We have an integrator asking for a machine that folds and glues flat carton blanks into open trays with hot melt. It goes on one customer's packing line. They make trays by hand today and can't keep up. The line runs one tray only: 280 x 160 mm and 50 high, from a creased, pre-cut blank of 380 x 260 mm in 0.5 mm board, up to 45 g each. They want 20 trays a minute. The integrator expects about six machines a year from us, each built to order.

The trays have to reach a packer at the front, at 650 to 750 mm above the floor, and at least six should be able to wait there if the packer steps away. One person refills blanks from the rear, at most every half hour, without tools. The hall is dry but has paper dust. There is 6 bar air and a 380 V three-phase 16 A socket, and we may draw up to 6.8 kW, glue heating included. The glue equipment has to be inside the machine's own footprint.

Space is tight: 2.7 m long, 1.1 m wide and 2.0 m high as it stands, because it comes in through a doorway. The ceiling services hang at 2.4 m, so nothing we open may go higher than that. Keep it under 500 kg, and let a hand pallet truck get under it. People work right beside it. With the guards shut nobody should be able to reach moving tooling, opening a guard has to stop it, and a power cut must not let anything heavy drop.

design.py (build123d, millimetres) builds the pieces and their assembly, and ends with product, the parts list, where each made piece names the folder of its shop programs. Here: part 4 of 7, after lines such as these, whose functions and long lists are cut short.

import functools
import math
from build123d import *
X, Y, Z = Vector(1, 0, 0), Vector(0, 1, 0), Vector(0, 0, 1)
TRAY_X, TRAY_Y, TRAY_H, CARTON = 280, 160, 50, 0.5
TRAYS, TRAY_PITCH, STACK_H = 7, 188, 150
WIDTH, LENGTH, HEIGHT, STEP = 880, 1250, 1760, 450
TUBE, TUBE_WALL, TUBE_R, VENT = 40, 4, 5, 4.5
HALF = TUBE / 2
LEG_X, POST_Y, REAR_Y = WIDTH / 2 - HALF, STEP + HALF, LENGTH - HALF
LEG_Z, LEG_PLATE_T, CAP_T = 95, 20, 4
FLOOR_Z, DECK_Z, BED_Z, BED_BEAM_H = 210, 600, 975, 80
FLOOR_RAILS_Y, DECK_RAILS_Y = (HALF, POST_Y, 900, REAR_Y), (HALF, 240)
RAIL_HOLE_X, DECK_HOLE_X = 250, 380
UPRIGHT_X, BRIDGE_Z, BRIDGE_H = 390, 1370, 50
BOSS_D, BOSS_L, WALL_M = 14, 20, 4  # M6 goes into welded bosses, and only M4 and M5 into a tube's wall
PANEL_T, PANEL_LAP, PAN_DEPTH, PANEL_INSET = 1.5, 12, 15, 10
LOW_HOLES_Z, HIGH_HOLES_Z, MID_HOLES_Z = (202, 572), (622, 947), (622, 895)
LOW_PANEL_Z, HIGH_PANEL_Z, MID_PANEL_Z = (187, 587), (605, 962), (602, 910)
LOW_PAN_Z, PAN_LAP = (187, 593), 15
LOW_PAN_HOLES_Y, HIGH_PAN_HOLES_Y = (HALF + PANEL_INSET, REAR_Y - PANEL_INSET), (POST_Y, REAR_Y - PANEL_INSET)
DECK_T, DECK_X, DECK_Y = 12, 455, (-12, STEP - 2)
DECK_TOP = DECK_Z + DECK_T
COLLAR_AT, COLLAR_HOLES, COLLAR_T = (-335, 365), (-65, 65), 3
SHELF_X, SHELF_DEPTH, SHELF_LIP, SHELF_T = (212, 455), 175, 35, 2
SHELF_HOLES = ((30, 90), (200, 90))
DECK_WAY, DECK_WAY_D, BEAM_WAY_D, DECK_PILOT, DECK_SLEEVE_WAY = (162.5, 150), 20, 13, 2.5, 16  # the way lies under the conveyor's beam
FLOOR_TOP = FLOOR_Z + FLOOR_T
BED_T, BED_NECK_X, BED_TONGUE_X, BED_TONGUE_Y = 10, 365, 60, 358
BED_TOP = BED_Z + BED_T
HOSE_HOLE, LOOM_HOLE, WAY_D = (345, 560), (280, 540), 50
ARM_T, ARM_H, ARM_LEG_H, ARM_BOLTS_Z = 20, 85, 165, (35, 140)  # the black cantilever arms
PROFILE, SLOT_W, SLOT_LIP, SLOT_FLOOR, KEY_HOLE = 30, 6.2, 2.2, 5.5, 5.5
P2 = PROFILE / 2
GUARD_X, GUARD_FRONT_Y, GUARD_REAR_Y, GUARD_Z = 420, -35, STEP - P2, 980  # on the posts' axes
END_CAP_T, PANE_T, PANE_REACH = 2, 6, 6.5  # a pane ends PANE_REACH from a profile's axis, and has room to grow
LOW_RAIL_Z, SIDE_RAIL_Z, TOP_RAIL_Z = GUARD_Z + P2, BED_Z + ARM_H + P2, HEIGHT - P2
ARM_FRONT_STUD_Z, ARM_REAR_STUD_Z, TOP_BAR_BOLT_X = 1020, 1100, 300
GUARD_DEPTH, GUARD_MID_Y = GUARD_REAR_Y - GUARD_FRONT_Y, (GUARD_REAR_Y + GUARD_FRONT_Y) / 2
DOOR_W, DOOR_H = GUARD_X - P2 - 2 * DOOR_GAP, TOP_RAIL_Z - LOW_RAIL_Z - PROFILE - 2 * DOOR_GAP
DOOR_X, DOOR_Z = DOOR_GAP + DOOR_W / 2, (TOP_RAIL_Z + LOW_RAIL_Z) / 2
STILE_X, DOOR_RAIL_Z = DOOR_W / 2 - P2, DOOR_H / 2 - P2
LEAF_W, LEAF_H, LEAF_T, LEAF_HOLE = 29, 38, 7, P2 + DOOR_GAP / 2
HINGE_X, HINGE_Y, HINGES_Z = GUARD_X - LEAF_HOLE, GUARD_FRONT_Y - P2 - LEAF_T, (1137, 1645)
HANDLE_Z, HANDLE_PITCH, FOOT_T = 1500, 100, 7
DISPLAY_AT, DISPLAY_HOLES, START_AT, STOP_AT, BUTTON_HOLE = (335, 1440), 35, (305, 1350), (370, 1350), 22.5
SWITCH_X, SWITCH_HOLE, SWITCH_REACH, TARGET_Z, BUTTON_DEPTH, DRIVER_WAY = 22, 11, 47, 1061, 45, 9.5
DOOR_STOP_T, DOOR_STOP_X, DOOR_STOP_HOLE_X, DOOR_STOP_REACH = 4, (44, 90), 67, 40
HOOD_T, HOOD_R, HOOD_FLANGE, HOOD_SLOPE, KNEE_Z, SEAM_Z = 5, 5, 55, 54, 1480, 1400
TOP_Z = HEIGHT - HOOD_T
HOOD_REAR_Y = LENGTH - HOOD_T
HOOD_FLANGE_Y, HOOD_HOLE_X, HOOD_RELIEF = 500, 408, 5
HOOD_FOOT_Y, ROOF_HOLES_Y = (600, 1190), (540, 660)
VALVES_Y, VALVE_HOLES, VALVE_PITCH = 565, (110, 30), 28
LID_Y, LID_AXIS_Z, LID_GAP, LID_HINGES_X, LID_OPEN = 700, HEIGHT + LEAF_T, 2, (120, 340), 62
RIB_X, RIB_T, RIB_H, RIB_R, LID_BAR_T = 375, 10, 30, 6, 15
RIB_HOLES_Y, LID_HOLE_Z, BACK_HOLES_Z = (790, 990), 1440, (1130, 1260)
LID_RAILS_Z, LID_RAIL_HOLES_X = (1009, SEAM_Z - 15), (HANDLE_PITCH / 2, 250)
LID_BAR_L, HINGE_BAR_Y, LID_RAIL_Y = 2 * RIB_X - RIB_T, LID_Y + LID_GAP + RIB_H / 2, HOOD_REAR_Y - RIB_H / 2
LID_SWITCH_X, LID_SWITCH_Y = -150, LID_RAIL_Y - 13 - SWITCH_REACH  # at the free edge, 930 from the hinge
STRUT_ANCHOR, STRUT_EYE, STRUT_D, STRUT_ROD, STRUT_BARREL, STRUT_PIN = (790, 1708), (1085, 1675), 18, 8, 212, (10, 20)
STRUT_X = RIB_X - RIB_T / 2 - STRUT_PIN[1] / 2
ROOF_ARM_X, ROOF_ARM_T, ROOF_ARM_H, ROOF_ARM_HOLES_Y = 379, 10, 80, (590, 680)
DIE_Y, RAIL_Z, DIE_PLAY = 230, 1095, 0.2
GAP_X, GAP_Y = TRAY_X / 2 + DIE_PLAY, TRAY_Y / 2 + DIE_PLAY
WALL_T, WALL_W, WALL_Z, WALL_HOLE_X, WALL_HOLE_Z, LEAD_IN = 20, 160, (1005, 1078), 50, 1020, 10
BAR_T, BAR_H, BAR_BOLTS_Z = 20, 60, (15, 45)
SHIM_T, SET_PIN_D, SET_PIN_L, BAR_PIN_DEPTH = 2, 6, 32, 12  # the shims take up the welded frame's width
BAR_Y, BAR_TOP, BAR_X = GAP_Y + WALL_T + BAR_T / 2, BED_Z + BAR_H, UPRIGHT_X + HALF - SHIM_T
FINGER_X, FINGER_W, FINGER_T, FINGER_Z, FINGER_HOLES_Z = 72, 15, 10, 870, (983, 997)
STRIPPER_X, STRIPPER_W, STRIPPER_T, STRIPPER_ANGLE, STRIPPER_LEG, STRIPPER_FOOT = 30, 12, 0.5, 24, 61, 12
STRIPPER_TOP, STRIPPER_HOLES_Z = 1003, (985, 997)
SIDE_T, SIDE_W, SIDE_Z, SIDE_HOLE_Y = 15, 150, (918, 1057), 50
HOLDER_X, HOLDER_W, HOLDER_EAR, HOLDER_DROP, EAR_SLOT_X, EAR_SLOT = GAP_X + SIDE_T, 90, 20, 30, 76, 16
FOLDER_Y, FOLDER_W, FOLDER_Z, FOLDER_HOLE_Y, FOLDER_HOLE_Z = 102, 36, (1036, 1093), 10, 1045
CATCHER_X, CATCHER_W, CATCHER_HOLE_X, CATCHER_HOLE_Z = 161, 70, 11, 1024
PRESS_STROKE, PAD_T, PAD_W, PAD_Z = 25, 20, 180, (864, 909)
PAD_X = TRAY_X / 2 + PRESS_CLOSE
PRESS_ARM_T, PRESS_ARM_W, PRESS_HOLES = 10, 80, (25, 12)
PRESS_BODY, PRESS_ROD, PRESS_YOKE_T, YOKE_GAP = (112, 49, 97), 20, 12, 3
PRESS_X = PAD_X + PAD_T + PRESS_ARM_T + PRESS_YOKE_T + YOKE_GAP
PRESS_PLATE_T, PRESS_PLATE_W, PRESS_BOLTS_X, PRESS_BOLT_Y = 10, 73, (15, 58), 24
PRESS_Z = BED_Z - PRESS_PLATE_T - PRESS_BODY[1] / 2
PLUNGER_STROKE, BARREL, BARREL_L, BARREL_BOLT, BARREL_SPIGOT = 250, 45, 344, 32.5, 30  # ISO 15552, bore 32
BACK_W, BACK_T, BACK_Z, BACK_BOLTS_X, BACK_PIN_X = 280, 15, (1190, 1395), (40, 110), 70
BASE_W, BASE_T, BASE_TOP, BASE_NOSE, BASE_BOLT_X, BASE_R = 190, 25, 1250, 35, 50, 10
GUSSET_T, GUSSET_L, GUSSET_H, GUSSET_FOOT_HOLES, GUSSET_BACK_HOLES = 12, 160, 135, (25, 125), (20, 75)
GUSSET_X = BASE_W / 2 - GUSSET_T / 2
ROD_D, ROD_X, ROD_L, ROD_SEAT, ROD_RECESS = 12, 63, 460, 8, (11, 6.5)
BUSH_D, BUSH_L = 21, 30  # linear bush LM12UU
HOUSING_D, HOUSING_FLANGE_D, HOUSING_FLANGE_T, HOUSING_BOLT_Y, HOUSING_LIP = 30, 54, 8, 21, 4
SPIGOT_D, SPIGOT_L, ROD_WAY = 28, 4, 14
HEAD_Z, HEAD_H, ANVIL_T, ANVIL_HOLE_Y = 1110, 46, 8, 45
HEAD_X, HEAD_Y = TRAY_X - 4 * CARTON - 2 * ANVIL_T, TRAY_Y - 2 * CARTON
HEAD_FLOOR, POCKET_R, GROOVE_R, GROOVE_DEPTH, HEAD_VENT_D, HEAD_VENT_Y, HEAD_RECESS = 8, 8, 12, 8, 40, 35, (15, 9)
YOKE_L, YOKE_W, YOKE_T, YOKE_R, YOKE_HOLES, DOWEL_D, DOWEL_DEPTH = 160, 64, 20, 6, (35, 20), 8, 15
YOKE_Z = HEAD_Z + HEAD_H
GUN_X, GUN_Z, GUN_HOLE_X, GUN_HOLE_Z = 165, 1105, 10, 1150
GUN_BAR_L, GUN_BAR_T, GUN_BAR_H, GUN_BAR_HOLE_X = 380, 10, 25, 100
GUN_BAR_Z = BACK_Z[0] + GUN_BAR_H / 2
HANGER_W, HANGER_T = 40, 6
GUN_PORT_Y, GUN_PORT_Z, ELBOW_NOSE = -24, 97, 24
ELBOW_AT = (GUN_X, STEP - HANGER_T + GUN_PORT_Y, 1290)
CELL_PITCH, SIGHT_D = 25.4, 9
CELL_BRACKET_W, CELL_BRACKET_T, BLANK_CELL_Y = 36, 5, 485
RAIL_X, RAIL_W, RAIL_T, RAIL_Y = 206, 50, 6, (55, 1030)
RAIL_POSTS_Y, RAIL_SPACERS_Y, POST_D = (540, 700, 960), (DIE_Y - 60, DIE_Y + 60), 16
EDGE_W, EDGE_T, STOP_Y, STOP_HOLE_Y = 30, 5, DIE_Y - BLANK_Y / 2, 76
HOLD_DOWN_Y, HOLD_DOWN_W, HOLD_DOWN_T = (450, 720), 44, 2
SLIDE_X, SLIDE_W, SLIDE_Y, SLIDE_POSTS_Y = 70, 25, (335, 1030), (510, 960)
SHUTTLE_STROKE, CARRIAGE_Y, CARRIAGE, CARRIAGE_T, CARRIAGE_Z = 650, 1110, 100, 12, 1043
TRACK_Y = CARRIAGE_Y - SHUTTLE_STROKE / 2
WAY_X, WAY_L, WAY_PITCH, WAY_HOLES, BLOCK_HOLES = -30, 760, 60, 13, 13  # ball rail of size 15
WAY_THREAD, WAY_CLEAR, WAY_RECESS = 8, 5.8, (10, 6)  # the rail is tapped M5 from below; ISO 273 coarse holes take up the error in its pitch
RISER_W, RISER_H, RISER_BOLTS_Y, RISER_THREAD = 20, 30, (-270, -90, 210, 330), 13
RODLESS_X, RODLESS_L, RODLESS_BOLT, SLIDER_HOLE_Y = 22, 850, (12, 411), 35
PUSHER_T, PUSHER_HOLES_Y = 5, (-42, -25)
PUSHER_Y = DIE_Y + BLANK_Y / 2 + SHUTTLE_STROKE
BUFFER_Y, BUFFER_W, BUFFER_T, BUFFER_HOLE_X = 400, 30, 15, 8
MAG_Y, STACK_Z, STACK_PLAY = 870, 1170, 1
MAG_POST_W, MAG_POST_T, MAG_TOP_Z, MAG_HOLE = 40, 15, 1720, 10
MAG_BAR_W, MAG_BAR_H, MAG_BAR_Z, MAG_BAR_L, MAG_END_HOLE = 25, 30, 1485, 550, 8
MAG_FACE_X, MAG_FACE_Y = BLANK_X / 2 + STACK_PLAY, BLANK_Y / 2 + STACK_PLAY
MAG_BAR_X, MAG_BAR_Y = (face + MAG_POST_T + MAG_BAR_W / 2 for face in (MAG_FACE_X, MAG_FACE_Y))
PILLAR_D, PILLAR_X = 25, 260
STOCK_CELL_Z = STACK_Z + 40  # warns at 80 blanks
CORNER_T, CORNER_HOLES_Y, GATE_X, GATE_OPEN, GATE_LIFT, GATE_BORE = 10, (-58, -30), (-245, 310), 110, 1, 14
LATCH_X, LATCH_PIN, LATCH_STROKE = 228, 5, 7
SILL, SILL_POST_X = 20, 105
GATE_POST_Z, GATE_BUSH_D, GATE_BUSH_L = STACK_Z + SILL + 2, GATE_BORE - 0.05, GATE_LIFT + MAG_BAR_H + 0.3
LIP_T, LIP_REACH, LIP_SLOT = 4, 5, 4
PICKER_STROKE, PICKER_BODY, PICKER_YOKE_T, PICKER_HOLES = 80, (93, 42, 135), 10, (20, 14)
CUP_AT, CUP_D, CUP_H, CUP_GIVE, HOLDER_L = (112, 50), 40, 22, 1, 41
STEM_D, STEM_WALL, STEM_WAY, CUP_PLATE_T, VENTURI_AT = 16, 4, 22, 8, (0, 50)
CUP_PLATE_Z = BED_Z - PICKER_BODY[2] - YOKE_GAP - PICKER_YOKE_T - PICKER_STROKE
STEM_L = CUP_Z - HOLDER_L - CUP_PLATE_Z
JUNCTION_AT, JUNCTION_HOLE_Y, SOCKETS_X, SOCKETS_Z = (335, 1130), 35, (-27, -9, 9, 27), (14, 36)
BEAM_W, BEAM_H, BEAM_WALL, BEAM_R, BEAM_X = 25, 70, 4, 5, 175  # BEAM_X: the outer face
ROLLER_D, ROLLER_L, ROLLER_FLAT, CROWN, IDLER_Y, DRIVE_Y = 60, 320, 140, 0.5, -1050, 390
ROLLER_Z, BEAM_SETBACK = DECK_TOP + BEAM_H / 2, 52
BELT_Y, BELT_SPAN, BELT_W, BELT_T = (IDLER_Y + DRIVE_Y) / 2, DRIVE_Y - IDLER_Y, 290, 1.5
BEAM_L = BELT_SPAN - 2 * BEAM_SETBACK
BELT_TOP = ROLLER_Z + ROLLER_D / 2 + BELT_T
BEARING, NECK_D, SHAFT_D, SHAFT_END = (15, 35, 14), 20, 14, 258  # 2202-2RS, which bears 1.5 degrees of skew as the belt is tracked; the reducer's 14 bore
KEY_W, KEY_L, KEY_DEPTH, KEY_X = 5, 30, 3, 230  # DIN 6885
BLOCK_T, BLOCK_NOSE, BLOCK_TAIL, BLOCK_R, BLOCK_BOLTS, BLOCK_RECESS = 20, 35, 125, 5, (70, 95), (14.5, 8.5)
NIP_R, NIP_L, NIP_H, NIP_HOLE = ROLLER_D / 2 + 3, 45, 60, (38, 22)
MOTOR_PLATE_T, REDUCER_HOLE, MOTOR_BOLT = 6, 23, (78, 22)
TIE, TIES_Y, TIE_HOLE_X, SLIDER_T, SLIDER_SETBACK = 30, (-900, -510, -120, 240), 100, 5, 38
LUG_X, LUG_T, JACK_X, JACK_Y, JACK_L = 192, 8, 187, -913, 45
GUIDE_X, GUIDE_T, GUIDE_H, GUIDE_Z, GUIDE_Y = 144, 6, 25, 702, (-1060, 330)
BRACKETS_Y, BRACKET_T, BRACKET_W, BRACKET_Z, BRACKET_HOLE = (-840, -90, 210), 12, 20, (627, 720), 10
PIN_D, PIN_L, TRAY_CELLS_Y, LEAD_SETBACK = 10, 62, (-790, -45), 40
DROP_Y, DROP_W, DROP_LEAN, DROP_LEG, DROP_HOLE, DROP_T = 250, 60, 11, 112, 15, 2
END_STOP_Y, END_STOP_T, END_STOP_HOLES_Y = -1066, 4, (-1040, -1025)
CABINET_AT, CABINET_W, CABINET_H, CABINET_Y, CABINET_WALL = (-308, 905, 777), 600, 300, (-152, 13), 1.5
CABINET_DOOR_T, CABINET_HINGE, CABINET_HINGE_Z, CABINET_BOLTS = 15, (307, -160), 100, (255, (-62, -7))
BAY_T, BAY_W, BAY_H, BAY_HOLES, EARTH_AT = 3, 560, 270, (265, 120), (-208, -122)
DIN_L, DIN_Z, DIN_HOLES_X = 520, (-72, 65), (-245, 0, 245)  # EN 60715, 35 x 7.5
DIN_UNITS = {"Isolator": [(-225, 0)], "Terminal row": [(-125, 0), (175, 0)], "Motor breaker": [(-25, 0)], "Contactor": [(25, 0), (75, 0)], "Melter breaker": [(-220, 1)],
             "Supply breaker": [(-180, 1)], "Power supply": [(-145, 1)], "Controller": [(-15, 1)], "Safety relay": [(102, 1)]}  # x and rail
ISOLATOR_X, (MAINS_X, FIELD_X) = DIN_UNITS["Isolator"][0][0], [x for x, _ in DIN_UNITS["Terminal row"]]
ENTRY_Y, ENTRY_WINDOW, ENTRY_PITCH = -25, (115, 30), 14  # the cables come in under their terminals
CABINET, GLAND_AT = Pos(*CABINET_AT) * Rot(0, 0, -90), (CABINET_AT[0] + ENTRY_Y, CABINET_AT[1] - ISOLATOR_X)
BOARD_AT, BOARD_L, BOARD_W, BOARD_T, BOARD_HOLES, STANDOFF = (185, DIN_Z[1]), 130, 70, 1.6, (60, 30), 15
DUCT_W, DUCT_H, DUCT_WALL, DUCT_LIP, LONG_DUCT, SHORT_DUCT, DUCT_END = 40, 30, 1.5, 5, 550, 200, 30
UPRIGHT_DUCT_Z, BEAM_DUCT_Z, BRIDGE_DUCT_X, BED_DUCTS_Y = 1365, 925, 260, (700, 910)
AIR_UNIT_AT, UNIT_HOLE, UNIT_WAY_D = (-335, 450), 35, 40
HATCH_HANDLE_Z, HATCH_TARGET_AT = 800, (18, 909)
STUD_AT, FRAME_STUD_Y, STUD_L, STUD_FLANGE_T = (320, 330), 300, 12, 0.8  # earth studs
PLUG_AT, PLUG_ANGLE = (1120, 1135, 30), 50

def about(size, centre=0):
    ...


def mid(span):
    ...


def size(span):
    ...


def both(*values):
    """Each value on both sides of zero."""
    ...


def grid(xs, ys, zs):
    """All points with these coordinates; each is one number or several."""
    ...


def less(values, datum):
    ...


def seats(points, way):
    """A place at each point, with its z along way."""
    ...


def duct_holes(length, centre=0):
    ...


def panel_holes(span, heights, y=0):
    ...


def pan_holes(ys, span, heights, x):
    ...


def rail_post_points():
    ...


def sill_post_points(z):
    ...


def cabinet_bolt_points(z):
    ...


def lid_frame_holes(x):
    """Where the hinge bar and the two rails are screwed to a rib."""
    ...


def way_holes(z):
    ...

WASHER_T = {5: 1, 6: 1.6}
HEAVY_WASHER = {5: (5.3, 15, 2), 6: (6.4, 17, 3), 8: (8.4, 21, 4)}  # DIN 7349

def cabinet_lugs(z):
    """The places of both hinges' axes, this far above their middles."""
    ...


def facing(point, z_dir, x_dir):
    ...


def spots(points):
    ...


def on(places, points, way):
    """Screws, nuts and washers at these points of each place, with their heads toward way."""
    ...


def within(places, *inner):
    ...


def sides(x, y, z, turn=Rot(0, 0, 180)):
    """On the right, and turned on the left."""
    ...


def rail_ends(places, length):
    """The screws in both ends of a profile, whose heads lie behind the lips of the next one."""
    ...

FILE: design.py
def layout():
    """The places of all copies, by the name of their piece."""
    at, over, half_turn = {}, Rot(0, 180, 0), Rot(0, 0, 180)
    corners = [(LEG_X, HALF), (-LEG_X, HALF), (LEG_X, REAR_Y), (-LEG_X, REAR_Y)]

    # Frame
    legs = [Pos(x, y, LEG_Z) * Rot(0, 0, turn) for (x, y), turn in zip(corners, (0, -90, 90, 180))]
    at["Front leg"], at["Rear leg"] = legs[:2], legs[2:]
    at["Leg plate"] = [Pos(x, y, LEG_Z - LEG_PLATE_T) for x, y in corners]
    at["Foot"] = [Pos(x, y, 0) for x, y in corners]
    at["Foot nut"] = on(at["Leg plate"], [(0, 0, 0)], -Z)
    at["Sill"] = spots(grid(both(LEG_X), LENGTH / 2, FLOOR_Z - HALF))
    at["Cross rail"] = spots(grid(0, FLOOR_RAILS_Y, FLOOR_Z - HALF) + [(0, POST_Y, DECK_Z - HALF), (0, REAR_Y, BED_Z - HALF)])
    at["Mid post"] = sides(LEG_X, POST_Y, FLOOR_Z)
    at["Post cap"] = spots(grid(both(LEG_X), POST_Y, BED_Z - CAP_T))
    at["Step rail"] = spots(grid(both(LEG_X), (STEP + TUBE) / 2, DECK_Z - HALF))
    at["Side rail"] = spots(grid(both(LEG_X), (POST_Y + REAR_Y) / 2, (DECK_Z, BED_Z - HALF)))
    at["Deck rail"] = spots(grid(0, DECK_RAILS_Y, DECK_Z - HALF))
    at["Bed beam"] = [Pos(0, POST_Y, BED_Z - BED_BEAM_H / 2)]
    at["Upright"] = spots(grid(both(UPRIGHT_X), POST_Y, BED_Z))
    at["Bridge"] = [Pos(0, POST_Y, BRIDGE_Z)]
    at["Top bar"] = [Pos(0, POST_Y, TOP_Z - HALF)]
    at["Roof arm"] = spots(grid(both(ROOF_ARM_X), STEP + TUBE, TOP_Z))
    at["Frame sleeve"] = on(sides(UPRIGHT_X, POST_Y, BED_Z), grid(HALF, 0, ARM_BOLTS_Z), -X) + on(at["Bridge"], grid(both(*BACK_BOLTS_X), HALF, 0), -Y)
    at["Deck sleeve"] = on(at["Deck rail"], grid(both(LUG_X), 0, -HALF), Z)
    at["Thread boss"] = [boss for name, x, top in (("Cross rail", RAIL_HOLE_X, HALF), ("Bed beam", RAIL_HOLE_X, BED_BEAM_H / 2), ("Deck rail", DECK_HOLE_X, HALF))
                         for boss in on(at[name], grid(both(x), 0, top - BOSS_L), Z)]
    at["Cantilever arm"] = spots(grid(both(GUARD_X), POST_Y, BED_Z))
    at["Arm screw"] = on(sides(UPRIGHT_X, POST_Y, BED_Z), grid(-HALF, 0, ARM_BOLTS_Z), -X)

    # Panels, deck, floor and bed
    for name, y, turn, span, heights, screw in (("Front panel", 0, 0, LOW_PANEL_Z, LOW_HOLES_Z, "Front panel screw"), ("Mid panel", STEP, 0, MID_PANEL_Z, MID_HOLES_Z, "Mid panel screw"),
                                                ("Rear panel", LENGTH, 180, LOW_PANEL_Z, LOW_HOLES_Z, "Rear panel screw"), ("Fill hatch", LENGTH, 180, HIGH_PANEL_Z, HIGH_HOLES_Z, "Thumb screw")):
        at[name] = [Pos(0, y, mid(span)) * Rot(0, 0, turn)]
        at[screw] = on(at[name], panel_holes(span, heights, -PANEL_T), -Y)
    at["Panel spacer"], at["Side panel screw"] = [], []
    for name, pattern in (("Lower side panel", (LOW_PAN_HOLES_Y, LOW_PAN_Z, LOW_HOLES_Z)), ("Upper side panel", (HIGH_PAN_HOLES_Y, HIGH_PANEL_Z, HIGH_HOLES_Z))):
        at[name] = sides(WIDTH / 2, mid(pattern[0]), mid(pattern[1]))
        at["Panel spacer"] += on(at[name], pan_holes(*pattern, 0), X)
        at["Side panel screw"] += on(at[name], pan_holes(*pattern, PAN_DEPTH), X)
    at["Cabinet panel"] = [at["Upper side panel"].pop()]
    at["Deck"] = [Pos(0, 0, DECK_Z)]
    at["Deck screw"] = seats(grid(both(DECK_HOLE_X), DECK_RAILS_Y, DECK_TOP), Z)
    at["Shelf"] = [Pos(SHELF_X[0], 0, DECK_TOP)]
    at["Motor collar"] = [Pos(*COLLAR_AT, DECK_TOP)]
    at["Shelf screw"] = on(at["Shelf"], [(x, y, SHELF_T) for x, y in SHELF_HOLES], Z) + on(at["Motor collar"], grid(0, COLLAR_HOLES, COLLAR_T), Z)
    at["Floor plate"] = [Pos(0, 0, FLOOR_Z)]
    at["Floor screw"] = seats(grid(both(RAIL_HOLE_X), FLOOR_RAILS_Y[:2], FLOOR_TOP), Z)
    under = CABINET_AT[2] - CABINET_H / 2
    at["Gland"] = [Pos(*GLAND_AT, FLOOR_TOP), *seats([(*GLAND_AT, under)], -Z)]
    at["Gland nut"] = seats([(*GLAND_AT, FLOOR_Z)], -Z) + [Pos(*GLAND_AT, under + CABINET_WALL)]
    at["Mains plug"] = seats([PLUG_AT], X.rotate(Axis.Z, PLUG_ANGLE))
    at["Melter"] = [Pos(0, mid(FLOOR_RAILS_Y[2:]), FLOOR_TOP)]
    at["Melter screw"] = seats(grid(both(RAIL_HOLE_X), FLOOR_RAILS_Y[2:], FLOOR_TOP + 4), Z)
    at["Bed"] = [Pos(0, MAG_Y, BED_Z)]
    at["Bed screw"] = seats(grid(both(RAIL_HOLE_X), (POST_Y, REAR_Y), BED_TOP), Z)
    at["Bed grommet"] = spots([point for x, y in (HOSE_HOLE, LOOM_HOLE) for point in grid(both(x), y, BED_Z)])
    at["Earth stud"] = (seats([(LEG_X, FRAME_STUD_Y, FLOOR_Z)], Z) + seats([(STUD_AT[0], 0, STUD_AT[1])], Y) + seats([(STUD_AT[0], LENGTH, STUD_AT[1])], -Y)
                        + on(at["Lower side panel"], [(PAN_DEPTH - PANEL_T, 0, 0)], -X))
    at["Earth nut"] = within(at["Earth stud"], Pos(0, 0, STUD_FLANGE_T))
    at["Air unit"] = [Pos(AIR_UNIT_AT[0], LENGTH + PANEL_T, AIR_UNIT_AT[1])]
    at["Unit screw"] = on(at["Air unit"], grid(0, -PANEL_T, both(UNIT_HOLE)), -Y)
    at["Junction box"] = [Pos(*JUNCTION_AT, BED_TOP)]
    at["Junction screw"] = on(at["Junction box"], grid(0, both(JUNCTION_HOLE_Y), -BED_T), -Z)

    # Cable ducts
    behind = STEP + TUBE
    at["Long duct"] = [facing((x, behind, UPRIGHT_DUCT_Z), Y, Z) for x in both(UPRIGHT_X)] + [facing((0, behind, BEAM_DUCT_Z), Y, X)]
    at["Short duct"] = [facing((JUNCTION_AT[0], y, BED_TOP), Z, Y) for y in BED_DUCTS_Y] + [facing((BRIDGE_DUCT_X, behind, BRIDGE_Z), Y, X), CABINET * facing((FIELD_X, CABINET_Y[1], 0), Y, Z)]
    at["Long duct screw"], at["Short duct screw"] = (on(at[name], grid(duct_holes(length), 0, DUCT_WALL), Z) for name, length in (("Long duct", LONG_DUCT), ("Short duct", SHORT_DUCT)))

    # Control cabinet
    at["Cabinet case"] = at["Cabinet door"] = at["Bay plate"] = cabinet = [CABINET]
    at["Cabinet pin"] = on(cabinet, cabinet_lugs([-20]), Z)
    at["Cabinet spacer"] = spots(cabinet_bolt_points(CABINET_AT[2] + CABINET_H / 2))
    at["Cabinet screw"] = seats(cabinet_bolt_points(BED_TOP), Z)
    at["Cable entry"] = within(cabinet, *spots(grid((MAINS_X, FIELD_X), ENTRY_Y, -CABINET_H / 2)))
    at["Isolator handle"] = within(cabinet, facing((ISOLATOR_X, CABINET_Y[0] - CABINET_DOOR_T, DIN_Z[0]), -Y, X))
    at["Handle nut"] = on(at["Isolator handle"], [(0, 0, -CABINET_WALL)], -Z)
    at["Bay screw"] = on(cabinet, grid(both(BAY_HOLES[0]), 0, both(BAY_HOLES[1])), -Y)
    at["DIN rail"] = within(cabinet, *spots(grid(0, 0, DIN_Z)))
    at["DIN rail screw"] = on(at["DIN rail"], grid(DIN_HOLES_X, -1, 0), -Y)
    at["Earth screw"] = on(cabinet, [(EARTH_AT[0], 0, EARTH_AT[1])], -Y)
    for name, points in DIN_UNITS.items():
        at[name] = within(cabinet, *[Pos(x, 0, DIN_Z[row]) for x, row in points])
    at["Valve board"] = within(cabinet, facing((BOARD_AT[0], -STANDOFF, BOARD_AT[1]), -Y, X))
    at["Standoff"] = on(at["Valve board"], grid(both(BOARD_HOLES[0]), both(BOARD_HOLES[1]), -STANDOFF), Z)
    at["Board screw"] = on(at["Standoff"], [(0, 0, STANDOFF + BOARD_T)], Z)

    # Conveyor
    at["Conveyor beam"] = sides(BEAM_X - BEAM_W / 2, BELT_Y, ROLLER_Z, over)
    at["Beam sleeve"] = on(at["Conveyor beam"], grid(-BEAM_W / 2, both(*[BELT_SPAN / 2 - y for y in BLOCK_BOLTS]), 0), X)
    at["Beam plug"] = within(at["Conveyor beam"], *[facing((0, side * BEAM_L / 2, 0), Y * side, X) for side in (1, -1)])
    at["Grommet"] = spots(grid(DECK_WAY[0], less(TRAY_CELLS_Y, -LEAD_SETBACK), DECK_TOP + BEAM_H - BEAM_WALL)) + seats([(*DECK_WAY, DECK_TOP + BEAM_WALL)], -Z)
    bed_top = ROLLER_Z + ROLLER_D / 2
    at["Conveyor tie"] = spots(grid(0, TIES_Y, bed_top - SLIDER_T - TIE / 2))
    at["Foot lug"] = within(sides(BEAM_X, mid(DECK_RAILS_Y), DECK_TOP), *spots(grid(0, about(size(DECK_RAILS_Y)), 0)))
    at["Conveyor screw"] = on(at["Foot lug"], [(LUG_X - BEAM_X, 0, LUG_T)], Z)
    at["Conveyor nut"] = on(at["Foot lug"], [(LUG_X - BEAM_X, 0, -DECK_T - TUBE)], -Z)
    at["Jack lug"] = sides(BEAM_X, JACK_Y, ROLLER_Z, over)
    at["Jack screw"] = seats(grid(both(JACK_X), IDLER_Y + BLOCK_TAIL + JACK_L, ROLLER_Z), Y)
    at["Jack nut"] = seats(grid(both(JACK_X), JACK_Y + LUG_T / 2, ROLLER_Z), Y)
    at["Slider bed"] = [Pos(0, BELT_Y, bed_top)]
    at["Slider screw"] = seats(grid(both(TIE_HOLE_X), TIES_Y, bed_top), Z)
    at["Idler roller"], at["Drive roller"] = ([Pos(0, y, ROLLER_Z) * Rot(0, -90, 0)] for y in (IDLER_Y, DRIVE_Y))
    at["End block"] = sides(BEAM_X, IDLER_Y, ROLLER_Z, over) + [Pos(BEAM_X, DRIVE_Y, ROLLER_Z) * Rot(180, 0, 0)]
    at["Drive block"] = [Pos(-BEAM_X, DRIVE_Y, ROLLER_Z) * half_turn]
    blocks = at["End block"] + at["Drive block"]
    at["Inner ring"] = at["Outer ring"] = on(blocks, [(0, 0, 0)], X)
    at["Nip guard"] = blocks
    at["Nip guard screw"] = on(blocks, grid(-BEAM_W, NIP_HOLE[0], both(NIP_HOLE[1])), -X)
    at["Block screw"] = on(blocks, grid(BLOCK_T - BLOCK_RECESS[1], BLOCK_BOLTS, 0), X)
    at["Block nut"] = on(blocks, grid(-BEAM_W, BLOCK_BOLTS, 0), -X)
    at["Key"] = [Pos(-KEY_X, DRIVE_Y, ROLLER_Z + SHAFT_D / 2 - KEY_DEPTH)]
    at["Torque plate"] = within(at["Drive block"], Pos(BLOCK_T, 0, 0))
    at["Gearmotor"] = at["Gearmotor output"] = within(at["Torque plate"], Pos(MOTOR_PLATE_T, 0, 0))
    at["Reducer screw"] = on(at["Torque plate"], grid(0, both(REDUCER_HOLE), both(REDUCER_HOLE)), -X)
    at["Torque screw"] = on(at["Torque plate"], grid(MOTOR_PLATE_T, MOTOR_BOLT[0], both(MOTOR_BOLT[1])), X)
    at["Belt"] = [Pos(0, BELT_Y, ROLLER_Z)]
    at["Tray guide"] = sides(GUIDE_X, mid(GUIDE_Y), GUIDE_Z, over)
    at["Guide bracket"] = [sides(BEAM_X, y, ROLLER_Z)[k] for k in (0, 1) for y in BRACKETS_Y]
    at["Bracket screw"] = on(at["Guide bracket"], grid(BRACKET_T, 0, both(BRACKET_HOLE)), X)
    at["Guide pin"] = on(at["Guide bracket"], [(GUIDE_X + GUIDE_T - BEAM_X, 0, GUIDE_Z - ROLLER_Z)], X)
    at["Pin screw"] = on(at["Guide pin"], [(0, 0, -GUIDE_T)], -Z)
    at["Set screw"] = on(at["Guide bracket"], [(BRACKET_T / 2, 0, GUIDE_Z - ROLLER_Z + PIN_D / 2 + 12)], Z)
    at["Drop guide"] = sides(GUIDE_X - DROP_T, DROP_Y, GUIDE_Z)
    at["Drop guide stud"] = on(at["Drop guide"], grid(0, both(DROP_HOLE), 0), X)
    at["Drop guide nut"] = within(at["Drop guide stud"], Pos(0, 0, DROP_T + GUIDE_T))
    at["End stop"] = [Pos(0, END_STOP_Y, GUIDE_Z)]
    at["End stop screw"] = on(sides(GUIDE_X + GUIDE_T + END_STOP_T, 0, GUIDE_Z, over), grid(0, END_STOP_HOLES_Y, 0), X)
    at["Tray"] = [Pos(0, END_STOP_Y + TRAY_Y / 2 + k * TRAY_PITCH, BELT_TOP) for k in range(TRAYS)]

    # Die and presses: two halves, the second turned about the plunger's axis
    die = [Pos(0, DIE_Y, 0), Pos(0, DIE_Y, 0) * half_turn]
    at["Die bar"] = within(die, Pos(0, BAR_Y, BED_Z))
    at["Die shim"] = within(die, *spots(grid(BAR_X, both(BAR_Y), BED_Z)))
    at["Die bar washer"] = on(die, grid(BAR_X + SHIM_T + ARM_T, both(BAR_Y), less(BAR_BOLTS_Z, -BED_Z)), X)
    at["Die bar screw"] = within(at["Die bar washer"], Pos(0, 0, HEAVY_WASHER[8][2]))
    at["Wall plate"] = within(die, Pos(0, GAP_Y, WALL_Z[0]))
    at["Die finger"] = within(die, *spots(grid(both(FINGER_X), GAP_Y, FINGER_Z)))
    at["Wall screw"] = on(die, grid(both(WALL_HOLE_X), BAR_Y + BAR_T / 2, WALL_HOLE_Z) + grid(both(FINGER_X), BAR_Y + BAR_T / 2, FINGER_HOLES_Z), Y)
    at["Stripper"] = within(die, *spots(grid(both(STRIPPER_X), GAP_Y + WALL_T, STRIPPER_TOP)))
    at["Stripper screw"] = on(at["Stripper"], grid(0, -STRIPPER_T, less(STRIPPER_HOLES_Z, STRIPPER_TOP)), -Y)
    at["Side holder"] = within(die, Pos(HOLDER_X, 0, BAR_TOP))
    at["Holder washer"] = on(at["Side holder"], grid(EAR_SLOT_X, both(BAR_Y), HOLDER_EAR), Z)
    at["Holder screw"] = within(at["Holder washer"], Pos(0, 0, WASHER_T[6]))
    at["Side plate"] = within(die, Pos(GAP_X, 0, SIDE_Z[0]))
    at["Side plate screw"] = on(die, grid(GAP_X, both(SIDE_HOLE_Y), BAR_TOP), -X)
    at["Corner folder"] = within(die, *spots(grid(GAP_X, both(FOLDER_Y), FOLDER_Z[0])))
    at["Folder screw"] = on(at["Corner folder"], grid(0, both(FOLDER_HOLE_Y), FOLDER_HOLE_Z - FOLDER_Z[0]), -X)
    at["Glue catcher"] = spots(grid(both(CATCHER_X), DIE_Y + BAR_Y + BAR_T / 2, CATCHER_HOLE_Z))
    at["Catcher screw"] = on(at["Glue catcher"], grid(both(CATCHER_HOLE_X), 1, 0), Y)
    at["Press plate"] = within(die, Pos(PRESS_X, 0, BED_Z - PRESS_PLATE_T))
    at["Press plate screw"] = on(at["Press plate"], grid(PRESS_BOLTS_X, both(BAR_Y), 0), -Z)
    at["Press cylinder screw"] = on(at["Press plate"], grid(PRESS_BOLTS_X, both(PRESS_BOLT_Y), PRESS_PLATE_T), Z)
    at["Press cylinder"] = at["Press yoke"] = within(die, facing((PRESS_X, 0, PRESS_Z), -X, -Y))
    at["Press arm"] = within(die, Pos(PAD_X + PAD_T, 0, PRESS_Z))
    at["Press arm screw"] = on(at["Press arm"], grid(0, both(PRESS_HOLES[0]), both(PRESS_HOLES[1])), -X)
    at["Press pad"] = within(die, Pos(PAD_X, 0, mid(PAD_Z)))
    at["Pad screw"] = on(at["Press pad"], grid(PAD_T + PRESS_ARM_T, both(PRESS_HOLES[0]), 0), X)

    # Plunger and glue guns
    at["Back plate"] = [Pos(0, STEP, BASE_TOP)]
    at["Bridge screw"] = seats(grid(both(*BACK_BOLTS_X), STEP + TUBE, BRIDGE_Z), Y)
    at["Set pin"] = on(die, grid(BAR_X + SHIM_T + ARM_T, both(BAR_Y), BED_Z + mid(BAR_BOLTS_Z)), X) + seats(grid(both(BACK_PIN_X), STEP - BACK_T, BRIDGE_Z), -Y)
    at["Base plate"] = at["Plunger cylinder"] = [Pos(0, DIE_Y, BASE_TOP)]
    at["Base screw"] = on(at["Back plate"], grid(both(BASE_BOLT_X), 0, -BASE_T / 2), Y)
    at["Barrel screw"] = on(at["Base plate"], grid(both(BARREL_BOLT / 2), both(BARREL_BOLT / 2), -BASE_T), -Z)
    at["Gusset"] = spots(grid(both(GUSSET_X), STEP - BACK_T, BASE_TOP))
    at["Gusset back screw"] = on(at["Gusset"], grid(0, BACK_T, GUSSET_BACK_HOLES), Y)
    at["Gusset foot screw"] = on(at["Gusset"], grid(0, [-y for y in GUSSET_FOOT_HOLES], -BASE_T), -Z)
    at["Bush housing"] = spots(grid(both(ROD_X), DIE_Y, BASE_TOP))
    at["Linear bush"] = within(at["Bush housing"], Pos(0, 0, BUSH_L - SPIGOT_L), Pos(0, 0, -SPIGOT_L))
    at["Housing screw"] = on(at["Bush housing"], grid(0, both(HOUSING_BOLT_Y), HOUSING_FLANGE_T), Z)
    at["Yoke"] = [Pos(0, DIE_Y, YOKE_Z)]
    at["Piston rod"] = at["Rod nut"] = within(at["Yoke"], Pos(0, 0, YOKE_T))
    at["Guide rod"] = within(at["Yoke"], *spots(grid(both(ROD_X), 0, YOKE_T - ROD_SEAT)))
    at["Guide rod screw"] = on(at["Yoke"], grid(both(ROD_X), 0, ROD_RECESS[1]), -Z)
    at["Plunger head"] = [Pos(0, DIE_Y, HEAD_Z)]
    at["Dowel"] = within(at["Yoke"], *spots(grid(both(YOKE_HOLES[0]), 0, -12)))
    at["Head screw"] = on(at["Plunger head"], grid(both(YOKE_HOLES[0]), both(YOKE_HOLES[1]), HEAD_RECESS[1]), -Z)
    at["Anvil"] = within(die, Pos(HEAD_X / 2, 0, HEAD_Z + HEAD_H / 2))
    at["Anvil screw"] = on(at["Anvil"], grid(ANVIL_T, both(ANVIL_HOLE_Y), 0), X)
    at["Gun bar"] = [Pos(0, STEP, GUN_BAR_Z)]
    at["Gun bar screw"] = on(at["Gun bar"], grid(both(GUN_BAR_HOLE_X), GUN_BAR_T, 0), Y)
    at["Gun hanger"] = spots(grid(both(GUN_X), STEP, GUN_BAR_Z))
    at["Hanger screw"] = on(at["Gun hanger"], grid(both(GUN_HOLE_X), -HANGER_T, 0), -Y)
    at["Glue gun"] = spots(grid(both(GUN_X), STEP - HANGER_T, GUN_Z))
    at["Gun screw"] = on(at["Gun hanger"], grid(both(GUN_HOLE_X), 0, GUN_HOLE_Z - GUN_BAR_Z), Y)
    x, y, _ = ELBOW_AT
    at["Hose elbow"] = [facing((side * x, y, GUN_Z + GUN_PORT_Z), Z, (side * (HOSE_HOLE[0] - x), HOSE_HOLE[1] - y, 0)) for side in (1, -1)]
    at["Cell bracket"] = [Pos(0, STEP, BACK_Z[0])]
    at["Cell bracket screw"] = on(at["Cell bracket"], grid(both(CELL_PITCH / 2), GUN_BAR_T / 2, -CELL_BRACKET_T), -Z)

    # Blank rails
    edge_top = RAIL_Z + EDGE_T
    at["Rail post"] = [Pos(x, y, BED_TOP) for x, y, _ in rail_post_points()]
    at["Rail post screw"] = on(at["Rail post"], [(0, 0, -BED_T)], -Z)
    at["Rail spacer"] = spots(grid(both(RAIL_X), RAIL_SPACERS_Y, BAR_TOP + HOLDER_EAR))
    at["Blank rail"] = sides(RAIL_X, mid(RAIL_Y), RAIL_Z - RAIL_T / 2, over)
    at["Edge guide"] = sides(RAIL_X, mid(RAIL_Y), RAIL_Z + EDGE_T / 2, over)
    at["Hold down"] = sides(RAIL_X, mid(HOLD_DOWN_Y), edge_top + HOLD_DOWN_T / 2, over)
    short = spots(grid(both(RAIL_X), RAIL_POSTS_Y[:2], edge_top + HOLD_DOWN_T) + grid(both(RAIL_X), RAIL_POSTS_Y[2], edge_top))
    long = spots(grid(both(RAIL_X), RAIL_SPACERS_Y, edge_top))
    at["Rail washer"] = short + long
    at["Rail screw"], at["Long rail screw"] = (within(washers, Pos(0, 0, HEAVY_WASHER[6][2])) for washers in (short, long))
    at["Blank stop"] = sides(RAIL_X, STOP_HOLE_Y, RAIL_Z + EDGE_T / 2, over)
    at["Stop washer"] = spots(grid(both(RAIL_X), STOP_HOLE_Y, edge_top))
    at["Stop screw"] = within(at["Stop washer"], Pos(0, 0, WASHER_T[5]))
    at["Slide bar"] = spots(grid(both(SLIDE_X), mid(SLIDE_Y), RAIL_Z))
    at["Slide bar screw"] = seats(grid(both(SLIDE_X), SLIDE_POSTS_Y, RAIL_Z), Z)

    # Shuttle
    at["Riser"] = [Pos(WAY_X, TRACK_Y, BED_TOP)]
    at["Riser screw"] = on(at["Riser"], grid(0, RISER_BOLTS_Y, -BED_T), -Z)
    at["Ball rail"] = within(at["Riser"], Pos(0, 0, RISER_H))
    at["Ball rail screw"] = on(at["Riser"], way_holes(WAY_RECESS[1]), -Z)
    at["Ball block"] = [Pos(WAY_X, CARRIAGE_Y, BED_TOP + RISER_H)]
    at["Shuttle cylinder"], at["Shuttle slider"] = ([Pos(RODLESS_X, y, BED_TOP)] for y in (TRACK_Y, CARRIAGE_Y))
    at["Shuttle cylinder washer"] = on(at["Shuttle cylinder"], grid(both(RODLESS_BOLT[0]), both(RODLESS_BOLT[1]), -BED_T), -Z)
    at["Shuttle cylinder screw"] = within(at["Shuttle cylinder washer"], Pos(0, 0, HEAVY_WASHER[5][2]))
    at["Carriage"] = [Pos(0, CARRIAGE_Y, CARRIAGE_Z)]
    at["Ball block screw"] = on(at["Carriage"], grid(less(both(BLOCK_HOLES), -WAY_X), both(BLOCK_HOLES), CARRIAGE_T), Z)
    at["Coupling screw"] = on(at["Carriage"], grid(RODLESS_X, both(SLIDER_HOLE_Y), CARRIAGE_T), Z)
    at["Pusher"] = spots(grid(both((CARRIAGE + PUSHER_T) / 2), PUSHER_Y, CARRIAGE_Z))
    at["Pusher screw"] = on(sides(CARRIAGE / 2 + PUSHER_T, CARRIAGE_Y, CARRIAGE_Z + CARRIAGE_T / 2, over), grid(0, PUSHER_HOLES_Y, 0), X)
    ends = [Pos(WAY_X, TRACK_Y, 0), Pos(WAY_X, TRACK_Y, 0) * half_turn]
    at["Buffer block"] = within(ends, Pos(0, BUFFER_Y, BED_TOP))
    at["Buffer screw"] = on(at["Buffer block"], grid(both(BUFFER_HOLE_X), 0, -BED_T), -Z)
    at["Shock absorber"] = on(ends, [(0, (SHUTTLE_STROKE + CARRIAGE) / 2, CARRIAGE_Z + CARRIAGE_T / 2)], Y)
    at["Absorber nut"] = on(ends, [(0, BUFFER_Y + BUFFER_T / 2, CARRIAGE_Z + CARRIAGE_T / 2)], Y)

    # Magazine and picker
    front_y, gate_y, bar_top, bar_under = MAG_Y - MAG_BAR_Y, MAG_Y + MAG_BAR_Y, MAG_BAR_Z + MAG_BAR_H / 2, MAG_BAR_Z - MAG_BAR_H / 2
    at["Pillar"], at["Gate pillar"] = (spots(grid(both(PILLAR_X), y, BED_TOP)) for y in (front_y, gate_y))
    at["Pillar foot screw"] = on(at["Pillar"] + at["Gate pillar"], [(0, 0, -BED_T)], -Z)
    at["Magazine cross bar"] = [Pos(0, front_y, MAG_BAR_Z) * half_turn]
    at["Pillar top screw"] = seats(grid(both(PILLAR_X), front_y, bar_top), Z)
    at["Magazine side bar"] = spots(grid(both(MAG_BAR_X), MAG_Y, MAG_BAR_Z))
    at["Side bar screw"] = on(at["Magazine cross bar"], grid(both(MAG_BAR_X), MAG_BAR_W / 2, both(MAG_END_HOLE)), Y)
    at["Corner plate"] = sides(PILLAR_X, gate_y, bar_under - CORNER_T / 2, over)
    at["Corner screw"] = seats(grid(both(MAG_BAR_X), less(CORNER_HOLES_Y, -gate_y), bar_under - CORNER_T), -Z)
    at["Corner pillar screw"] = [Pos(-PILLAR_X, gate_y, bar_under)]
    at["Gate bush"] = at["Thrust washer"] = [Pos(PILLAR_X, gate_y, bar_under)]
    at["Gate washer"] = within(at["Gate bush"], Pos(0, 0, GATE_BUSH_L))
    at["Gate screw"] = within(at["Gate washer"], Pos(0, 0, HEAVY_WASHER[8][2]))
    at["Magazine gate"] = [Pos(0, gate_y, MAG_BAR_Z + GATE_LIFT)]
    at["Gate latch"] = at["Latch pin"] = [Pos(-LATCH_X, gate_y, bar_top + GATE_LIFT)]
    at["Gate post"] = [Pos(0, MAG_Y + MAG_FACE_Y, GATE_POST_Z)]
    at["Gate post screw"] = on(at["Magazine gate"], grid(0, MAG_BAR_W / 2, both(MAG_END_HOLE)), Y)
    at["Sill post"] = spots(sill_post_points(BED_TOP))
    at["Sill post screw"] = on(at["Sill post"], [(0, 0, -BED_T)], -Z)
    at["Magazine sill"] = [Pos(0, MAG_Y + MAG_FACE_Y, STACK_Z)]
    at["Sill screw"] = seats(sill_post_points(STACK_Z + SILL), Z)
    at["Magazine post"] = [Pos(x, MAG_Y + y, STACK_Z) * Rot(0, 0, turn) for x, y, turn in ((MAG_FACE_X, 0, -90), (0, -MAG_FACE_Y, 180), (-MAG_FACE_X, 0, 90))]
    at["Magazine post screw"] = on(at["Magazine post"], grid(0, MAG_POST_T + MAG_BAR_W, about(2 * MAG_END_HOLE, MAG_BAR_Z - STACK_Z)), Y)
    at["Stack lip"] = at["Magazine post"] + at["Magazine sill"]
    at["Lip washer"] = on(at["Stack lip"], grid(both(MAG_HOLE), MAG_POST_T / 2, -LIP_T), -Z)
    at["Lip screw"] = within(at["Lip washer"], Pos(0, 0, WASHER_T[5]))
    at["Blank stack"] = [Pos(0, MAG_Y, STACK_Z)]
    at["Picker cylinder"] = [facing((0, MAG_Y, BED_Z - PICKER_BODY[2]), -Z, Y)]
    at["Picker yoke"] = within(at["Picker cylinder"], Pos(0, 0, PICKER_STROKE))
    at["Picker screw"] = on(at["Bed"], grid(both(PICKER_HOLES[1]), both(PICKER_HOLES[0]), BED_T), Z)
    at["Cup plate"] = [Pos(0, MAG_Y, CUP_PLATE_Z)]
    at["Cup plate screw"] = on(at["Cup plate"], grid(both(PICKER_HOLES[1]), both(PICKER_HOLES[0]), -CUP_PLATE_T), -Z)
    at["Cup stem"] = within(at["Cup plate"], *spots(grid(both(CUP_AT[0]), both(CUP_AT[1]), 0)))
    at["Stem fitting"] = on(at["Cup stem"], [(0, 0, -CUP_PLATE_T)], -Z)
    at["Cup holder"] = within(at["Cup stem"], Pos(0, 0, STEM_L))
    at["Cup"] = within(at["Cup holder"], Pos(0, 0, HOLDER_L))
    at["Venturi"] = within(at["Cup plate"], facing((*VENTURI_AT, -CUP_PLATE_T), -Z, X))
    at["Venturi screw"] = on(at["Venturi"], grid(both(15), 0, 22), Z)

    # Sensors
    at["Photocell"] = [facing((GUIDE_X + GUIDE_T, y, GUIDE_Z), X, Y) for y in TRAY_CELLS_Y] + [
        Pos(0, BLANK_CELL_Y, BACK_Z[0]), facing((MAG_FACE_X + MAG_POST_T, MAG_Y, STOCK_CELL_Z), X, Z)]
    at["Photocell screw"] = on(at["Photocell"], grid(both(CELL_PITCH / 2), 0, 11), Z)
    at["Plunger reed switch"] = [facing((BARREL / 2 - 5, DIE_Y, BASE_TOP + z), X, Z) for z in about(PLUNGER_STROKE, BARREL_L / 2)]
    at["Shuttle reed switch"] = [facing((RODLESS_X + 16.5, y, BED_TOP + 32), X, Y) for y in about(SHUTTLE_STROKE, TRACK_Y)]
    at["Picker reed switch"] = within(at["Picker cylinder"], *[facing((0, 4 - PICKER_BODY[1] / 2, z), -Y, Z) for z in (-25, -25 - PICKER_STROKE)])
    at["Press reed switch"] = within(at["Press cylinder"], facing((0, 4 - PRESS_BODY[1] / 2, -25 - PRESS_STROKE), -Y, Z))

    # Guard
    along_x, along_y, front, inside = Rot(0, 90, 0), Rot(90, 0, 0), GUARD_FRONT_Y - P2, GUARD_FRONT_Y + P2
    at["Front post"] = spots(grid(both(GUARD_X), GUARD_FRONT_Y, GUARD_Z))
    at["Rear post"] = spots(grid(both(GUARD_X), GUARD_REAR_Y, BED_Z + ARM_H))
    at["Post screw"] = seats(grid(both(GUARD_X), inside - SLOT_LIP, ARM_FRONT_STUD_Z) + grid(both(GUARD_X), STEP - SLOT_LIP, ARM_REAR_STUD_Z), -Y)
    at["Guard cross rail"] = within(spots([(0, GUARD_FRONT_Y, LOW_RAIL_Z), *grid(0, (GUARD_FRONT_Y, GUARD_REAR_Y), TOP_RAIL_Z)]), along_x)
    at["Cross rail screw"] = rail_ends(at["Guard cross rail"], 2 * GUARD_X - PROFILE)
    at["Guard side rail"] = [Pos(x, GUARD_MID_Y, z) * along_y for z in (SIDE_RAIL_Z, TOP_RAIL_Z) for x in both(GUARD_X)]
    at["Side rail screw"] = rail_ends(at["Guard side rail"], GUARD_DEPTH - PROFILE)
    at["Right pane"], at["Left pane"] = ([Pos(x, GUARD_MID_Y, SIDE_RAIL_Z)] for x in both(GUARD_X))
    at["Roof pane"] = [Pos(0, GUARD_MID_Y, TOP_RAIL_Z - SLOT_W / 2)]
    at["Top bar screw"] = seats(grid(both(TOP_BAR_BOLT_X), STEP + TUBE_WALL, TOP_RAIL_Z), Y)
    at["Door pane"] = doors = spots(grid(both(DOOR_X), GUARD_FRONT_Y, DOOR_Z))
    at["Door rail"] = within(doors, *[Pos(0, 0, z) * along_x for z in both(DOOR_RAIL_Z)])
    at["Door stile"] = within(doors, *spots(grid(both(STILE_X), 0, 0)))
    at["Stile screw"] = rail_ends(at["Door stile"], DOOR_H - 2 * PROFILE)
    reach = DOOR_W / 2 - END_CAP_T
    at["End cap"] = within(at["Door rail"], *seats([(0, 0, reach)], Z), *seats([(0, 0, -reach)], -Z))
    at["End cap"] += seats(grid(both(GUARD_X), (GUARD_FRONT_Y, GUARD_REAR_Y), HEIGHT - END_CAP_T), Z) + seats(grid(both(GUARD_X), GUARD_FRONT_Y, GUARD_Z + END_CAP_T), -Z)
    at["Hinge post leaf"] = at["Hinge door leaf"] = hinges = within(sides(HINGE_X, HINGE_Y, mid(HINGES_Z), over), *spots(grid(0, 0, about(size(HINGES_Z)))))
    at["Post leaf screw"], at["Door leaf screw"] = (on(hinges, [(x, 0, 0)], -Y) for x in both(LEAF_HOLE))
    stiles = both(DOOR_X - STILE_X)
    at["Handle"] = [facing((x, front, HANDLE_Z), -Y, Z) for x in stiles] + [facing((0, y, z), Y, X) for y, z in ((LENGTH, LID_RAILS_Z[0]), (LENGTH + PANEL_T, HATCH_HANDLE_Z))]
    at["Handle screw"], at["Lid handle screw"] = (on(handles, grid(both(HANDLE_PITCH / 2), 0, FOOT_T), Z) for handles in (at["Handle"][:2], at["Handle"][2:3]))
    at["Door stop"] = [Pos(0, inside, LOW_RAIL_Z)]
    at["Door stop screw"] = on(at["Door stop"], grid(both(DOOR_STOP_HOLE_X), DOOR_STOP_T, 0), Y)
    at["Guard switch"] = switches = [facing((x, inside + DOOR_STOP_T, LOW_RAIL_Z), Y, Z) for x in both(SWITCH_X)] + [
        facing((LID_SWITCH_X, LID_SWITCH_Y, BED_TOP), Z, Y), facing((0, REAR_Y, BED_Z - TUBE), -Z, X)]
    at["Switch target"] = targets = [facing((x, inside, TARGET_Z), Y, Z) for x in stiles] + [
        facing((LID_SWITCH_X, LID_RAIL_Y, LID_RAILS_Z[0] - LID_BAR_T / 2), -Z, X), facing((HATCH_TARGET_AT[0], LENGTH, HATCH_TARGET_AT[1]), -Y, X)]
    across, along = grid(0, both(SWITCH_HOLE), FOOT_T), grid(both(SWITCH_HOLE), 0, FOOT_T)
    at["Switch screw"], at["Target screw"] = on(switches[:2], across, Z), on(targets[:2], along, Z)
    at["Lid switch screw"] = on(switches[2:3], across, Z) + on(targets[2:3], along, Z)
    at["Hatch switch screw"] = on(switches[3:], across, Z)
    at["Hatch screw"] = on(at["Handle"][3:], grid(both(HANDLE_PITCH / 2), 0, FOOT_T), Z) + on(targets[3:], along, Z)
    at["Hatch nut"] = on(at["Hatch screw"], [(0, 0, -FOOT_T - PANEL_T)], -Z)
    at["Post slot nut"], at["Stile slot nut"] = (within(hinges, facing((x, LEAF_T, 0), -Y, Z)) for x in both(LEAF_HOLE))
    at["Handle slot nut"] = within(at["Handle"][:2], *spots(grid(both(HANDLE_PITCH / 2), 0, 0)))
    at["Target slot nut"] = within(targets[:2], *spots(grid(both(SWITCH_HOLE), 0, 0)))
    at["Stop slot nut"] = [facing((x, inside, LOW_RAIL_Z), Y, X) for x in both(DOOR_STOP_HOLE_X, *about(2 * SWITCH_HOLE, SWITCH_X))]
    at["Rail slot nut"] = [facing((x, STEP, TOP_RAIL_Z), Y, X) for x in both(TOP_BAR_BOLT_X)]
    at["Display case"], at["Start button"], at["Stop button"] = ([facing((GUARD_X + PANE_T / 2, y, z), X, Y)] for y, z in (DISPLAY_AT, START_AT, STOP_AT))
    at["Display face"] = at["Display case"]
    at["Display screw"] = on(at["Display case"], grid(both(DISPLAY_HOLES), both(DISPLAY_HOLES), -PANE_T), -Z)
    at["Ring nut"] = on(at["Start button"] + at["Stop button"], [(0, 0, -PANE_T)], -Z)

    # Hood
    at["Right hood side"], at["Left hood side"] = ([Pos(x, STEP, BED_TOP)] for x in both(WIDTH / 2))
    at["Hood foot washer"] = spots(grid(both(HOOD_HOLE_X), HOOD_FOOT_Y, BED_TOP + HOOD_T))
    at["Hood foot screw"] = within(at["Hood foot washer"], Pos(0, 0, WASHER_T[5]))
    at["Hood screw"] = seats(grid(both(HOOD_HOLE_X), ROOF_HOLES_Y, HEIGHT), Z)
    at["Hood washer"] = on(at["Hood screw"], [(0, 0, -2 * HOOD_T)], -Z)
    at["Hood nut"] = within(at["Hood washer"], Pos(0, 0, WASHER_T[5]))  # lock nuts need no tightness that would crack the acrylic
    at["Roof"] = at["Valve manifold"] = [Pos(0, VALVES_Y, TOP_Z)]
    at["Roof screw"] = seats(grid(both(RAIL_HOLE_X), POST_Y, HEIGHT), Z)
    at["Roof arm screw"] = seats(grid(both(ROOF_ARM_X), ROOF_ARM_HOLES_Y, HEIGHT), Z)
    at["Valve screw"] = on(at["Roof"], grid(both(VALVE_HOLES[0]), both(VALVE_HOLES[1]), HOOD_T), Z)

    # Lid
    at["Lid"], at["Hood back"] = [Pos(0, LID_Y, TOP_Z)], [Pos(0, HOOD_REAR_Y, BED_TOP)]
    at["Lid rib"] = spots(grid(both(RIB_X), LID_Y, TOP_Z))
    at["Hinge bar"] = [Pos(0, HINGE_BAR_Y, TOP_Z - LID_BAR_T / 2)]
    at["Lid rail"] = spots(grid(0, LID_RAIL_Y, LID_RAILS_Z))
    at["Rib screw"] = [seat for side in (1, -1) for seat in seats(lid_frame_holes(side * (RIB_X + RIB_T / 2)), X * side)]
    at["Lid washer"] = seats(grid(both(RIB_X), RIB_HOLES_Y, HEIGHT), Z) + seats(grid(both(RIB_X), LENGTH, LID_HOLE_Z), Y)
    at["Back washer"] = seats(grid(both(RIB_X), LENGTH, BACK_HOLES_Z) + grid(both(LID_RAIL_HOLES_X[1]), LENGTH, LID_RAILS_Z[0]) + grid(both(*LID_RAIL_HOLES_X), LENGTH, LID_RAILS_Z[1]), Y)
    at["Lid screw"], at["Back screw"] = (within(at[f"{name} washer"], Pos(0, 0, WASHER_T[5])) for name in ("Lid", "Back"))
    at["Hinge roof leaf"] = at["Hinge lid leaf"] = hinges = [facing((x, LID_Y, LID_AXIS_Z), X, -Y) for x in both(*LID_HINGES_X)]
    at["Roof leaf screw"], at["Lid leaf screw"] = (on(hinges, [(x, 0, 0)], -Y) for x in both(LEAF_HOLE))
    at["Strut barrel"] = at["Strut rod"] = [facing((x, *STRUT_ANCHOR), Vector(0, *STRUT_EYE) - Vector(0, *STRUT_ANCHOR), X) for x in both(STRUT_X)]
    at["Strut washer"], at["Anchor screw"], at["Strut screw"] = (
        [seat for side in (1, -1) for seat in seats([(side * x, *eye)], X * -side)]
        for x, eye in ((ROOF_ARM_X - ROOF_ARM_T / 2, STRUT_ANCHOR), (STRUT_X - STRUT_PIN[1] / 2, STRUT_ANCHOR), (STRUT_X - STRUT_PIN[1] / 2, STRUT_EYE)))
    return at


AT = layout()
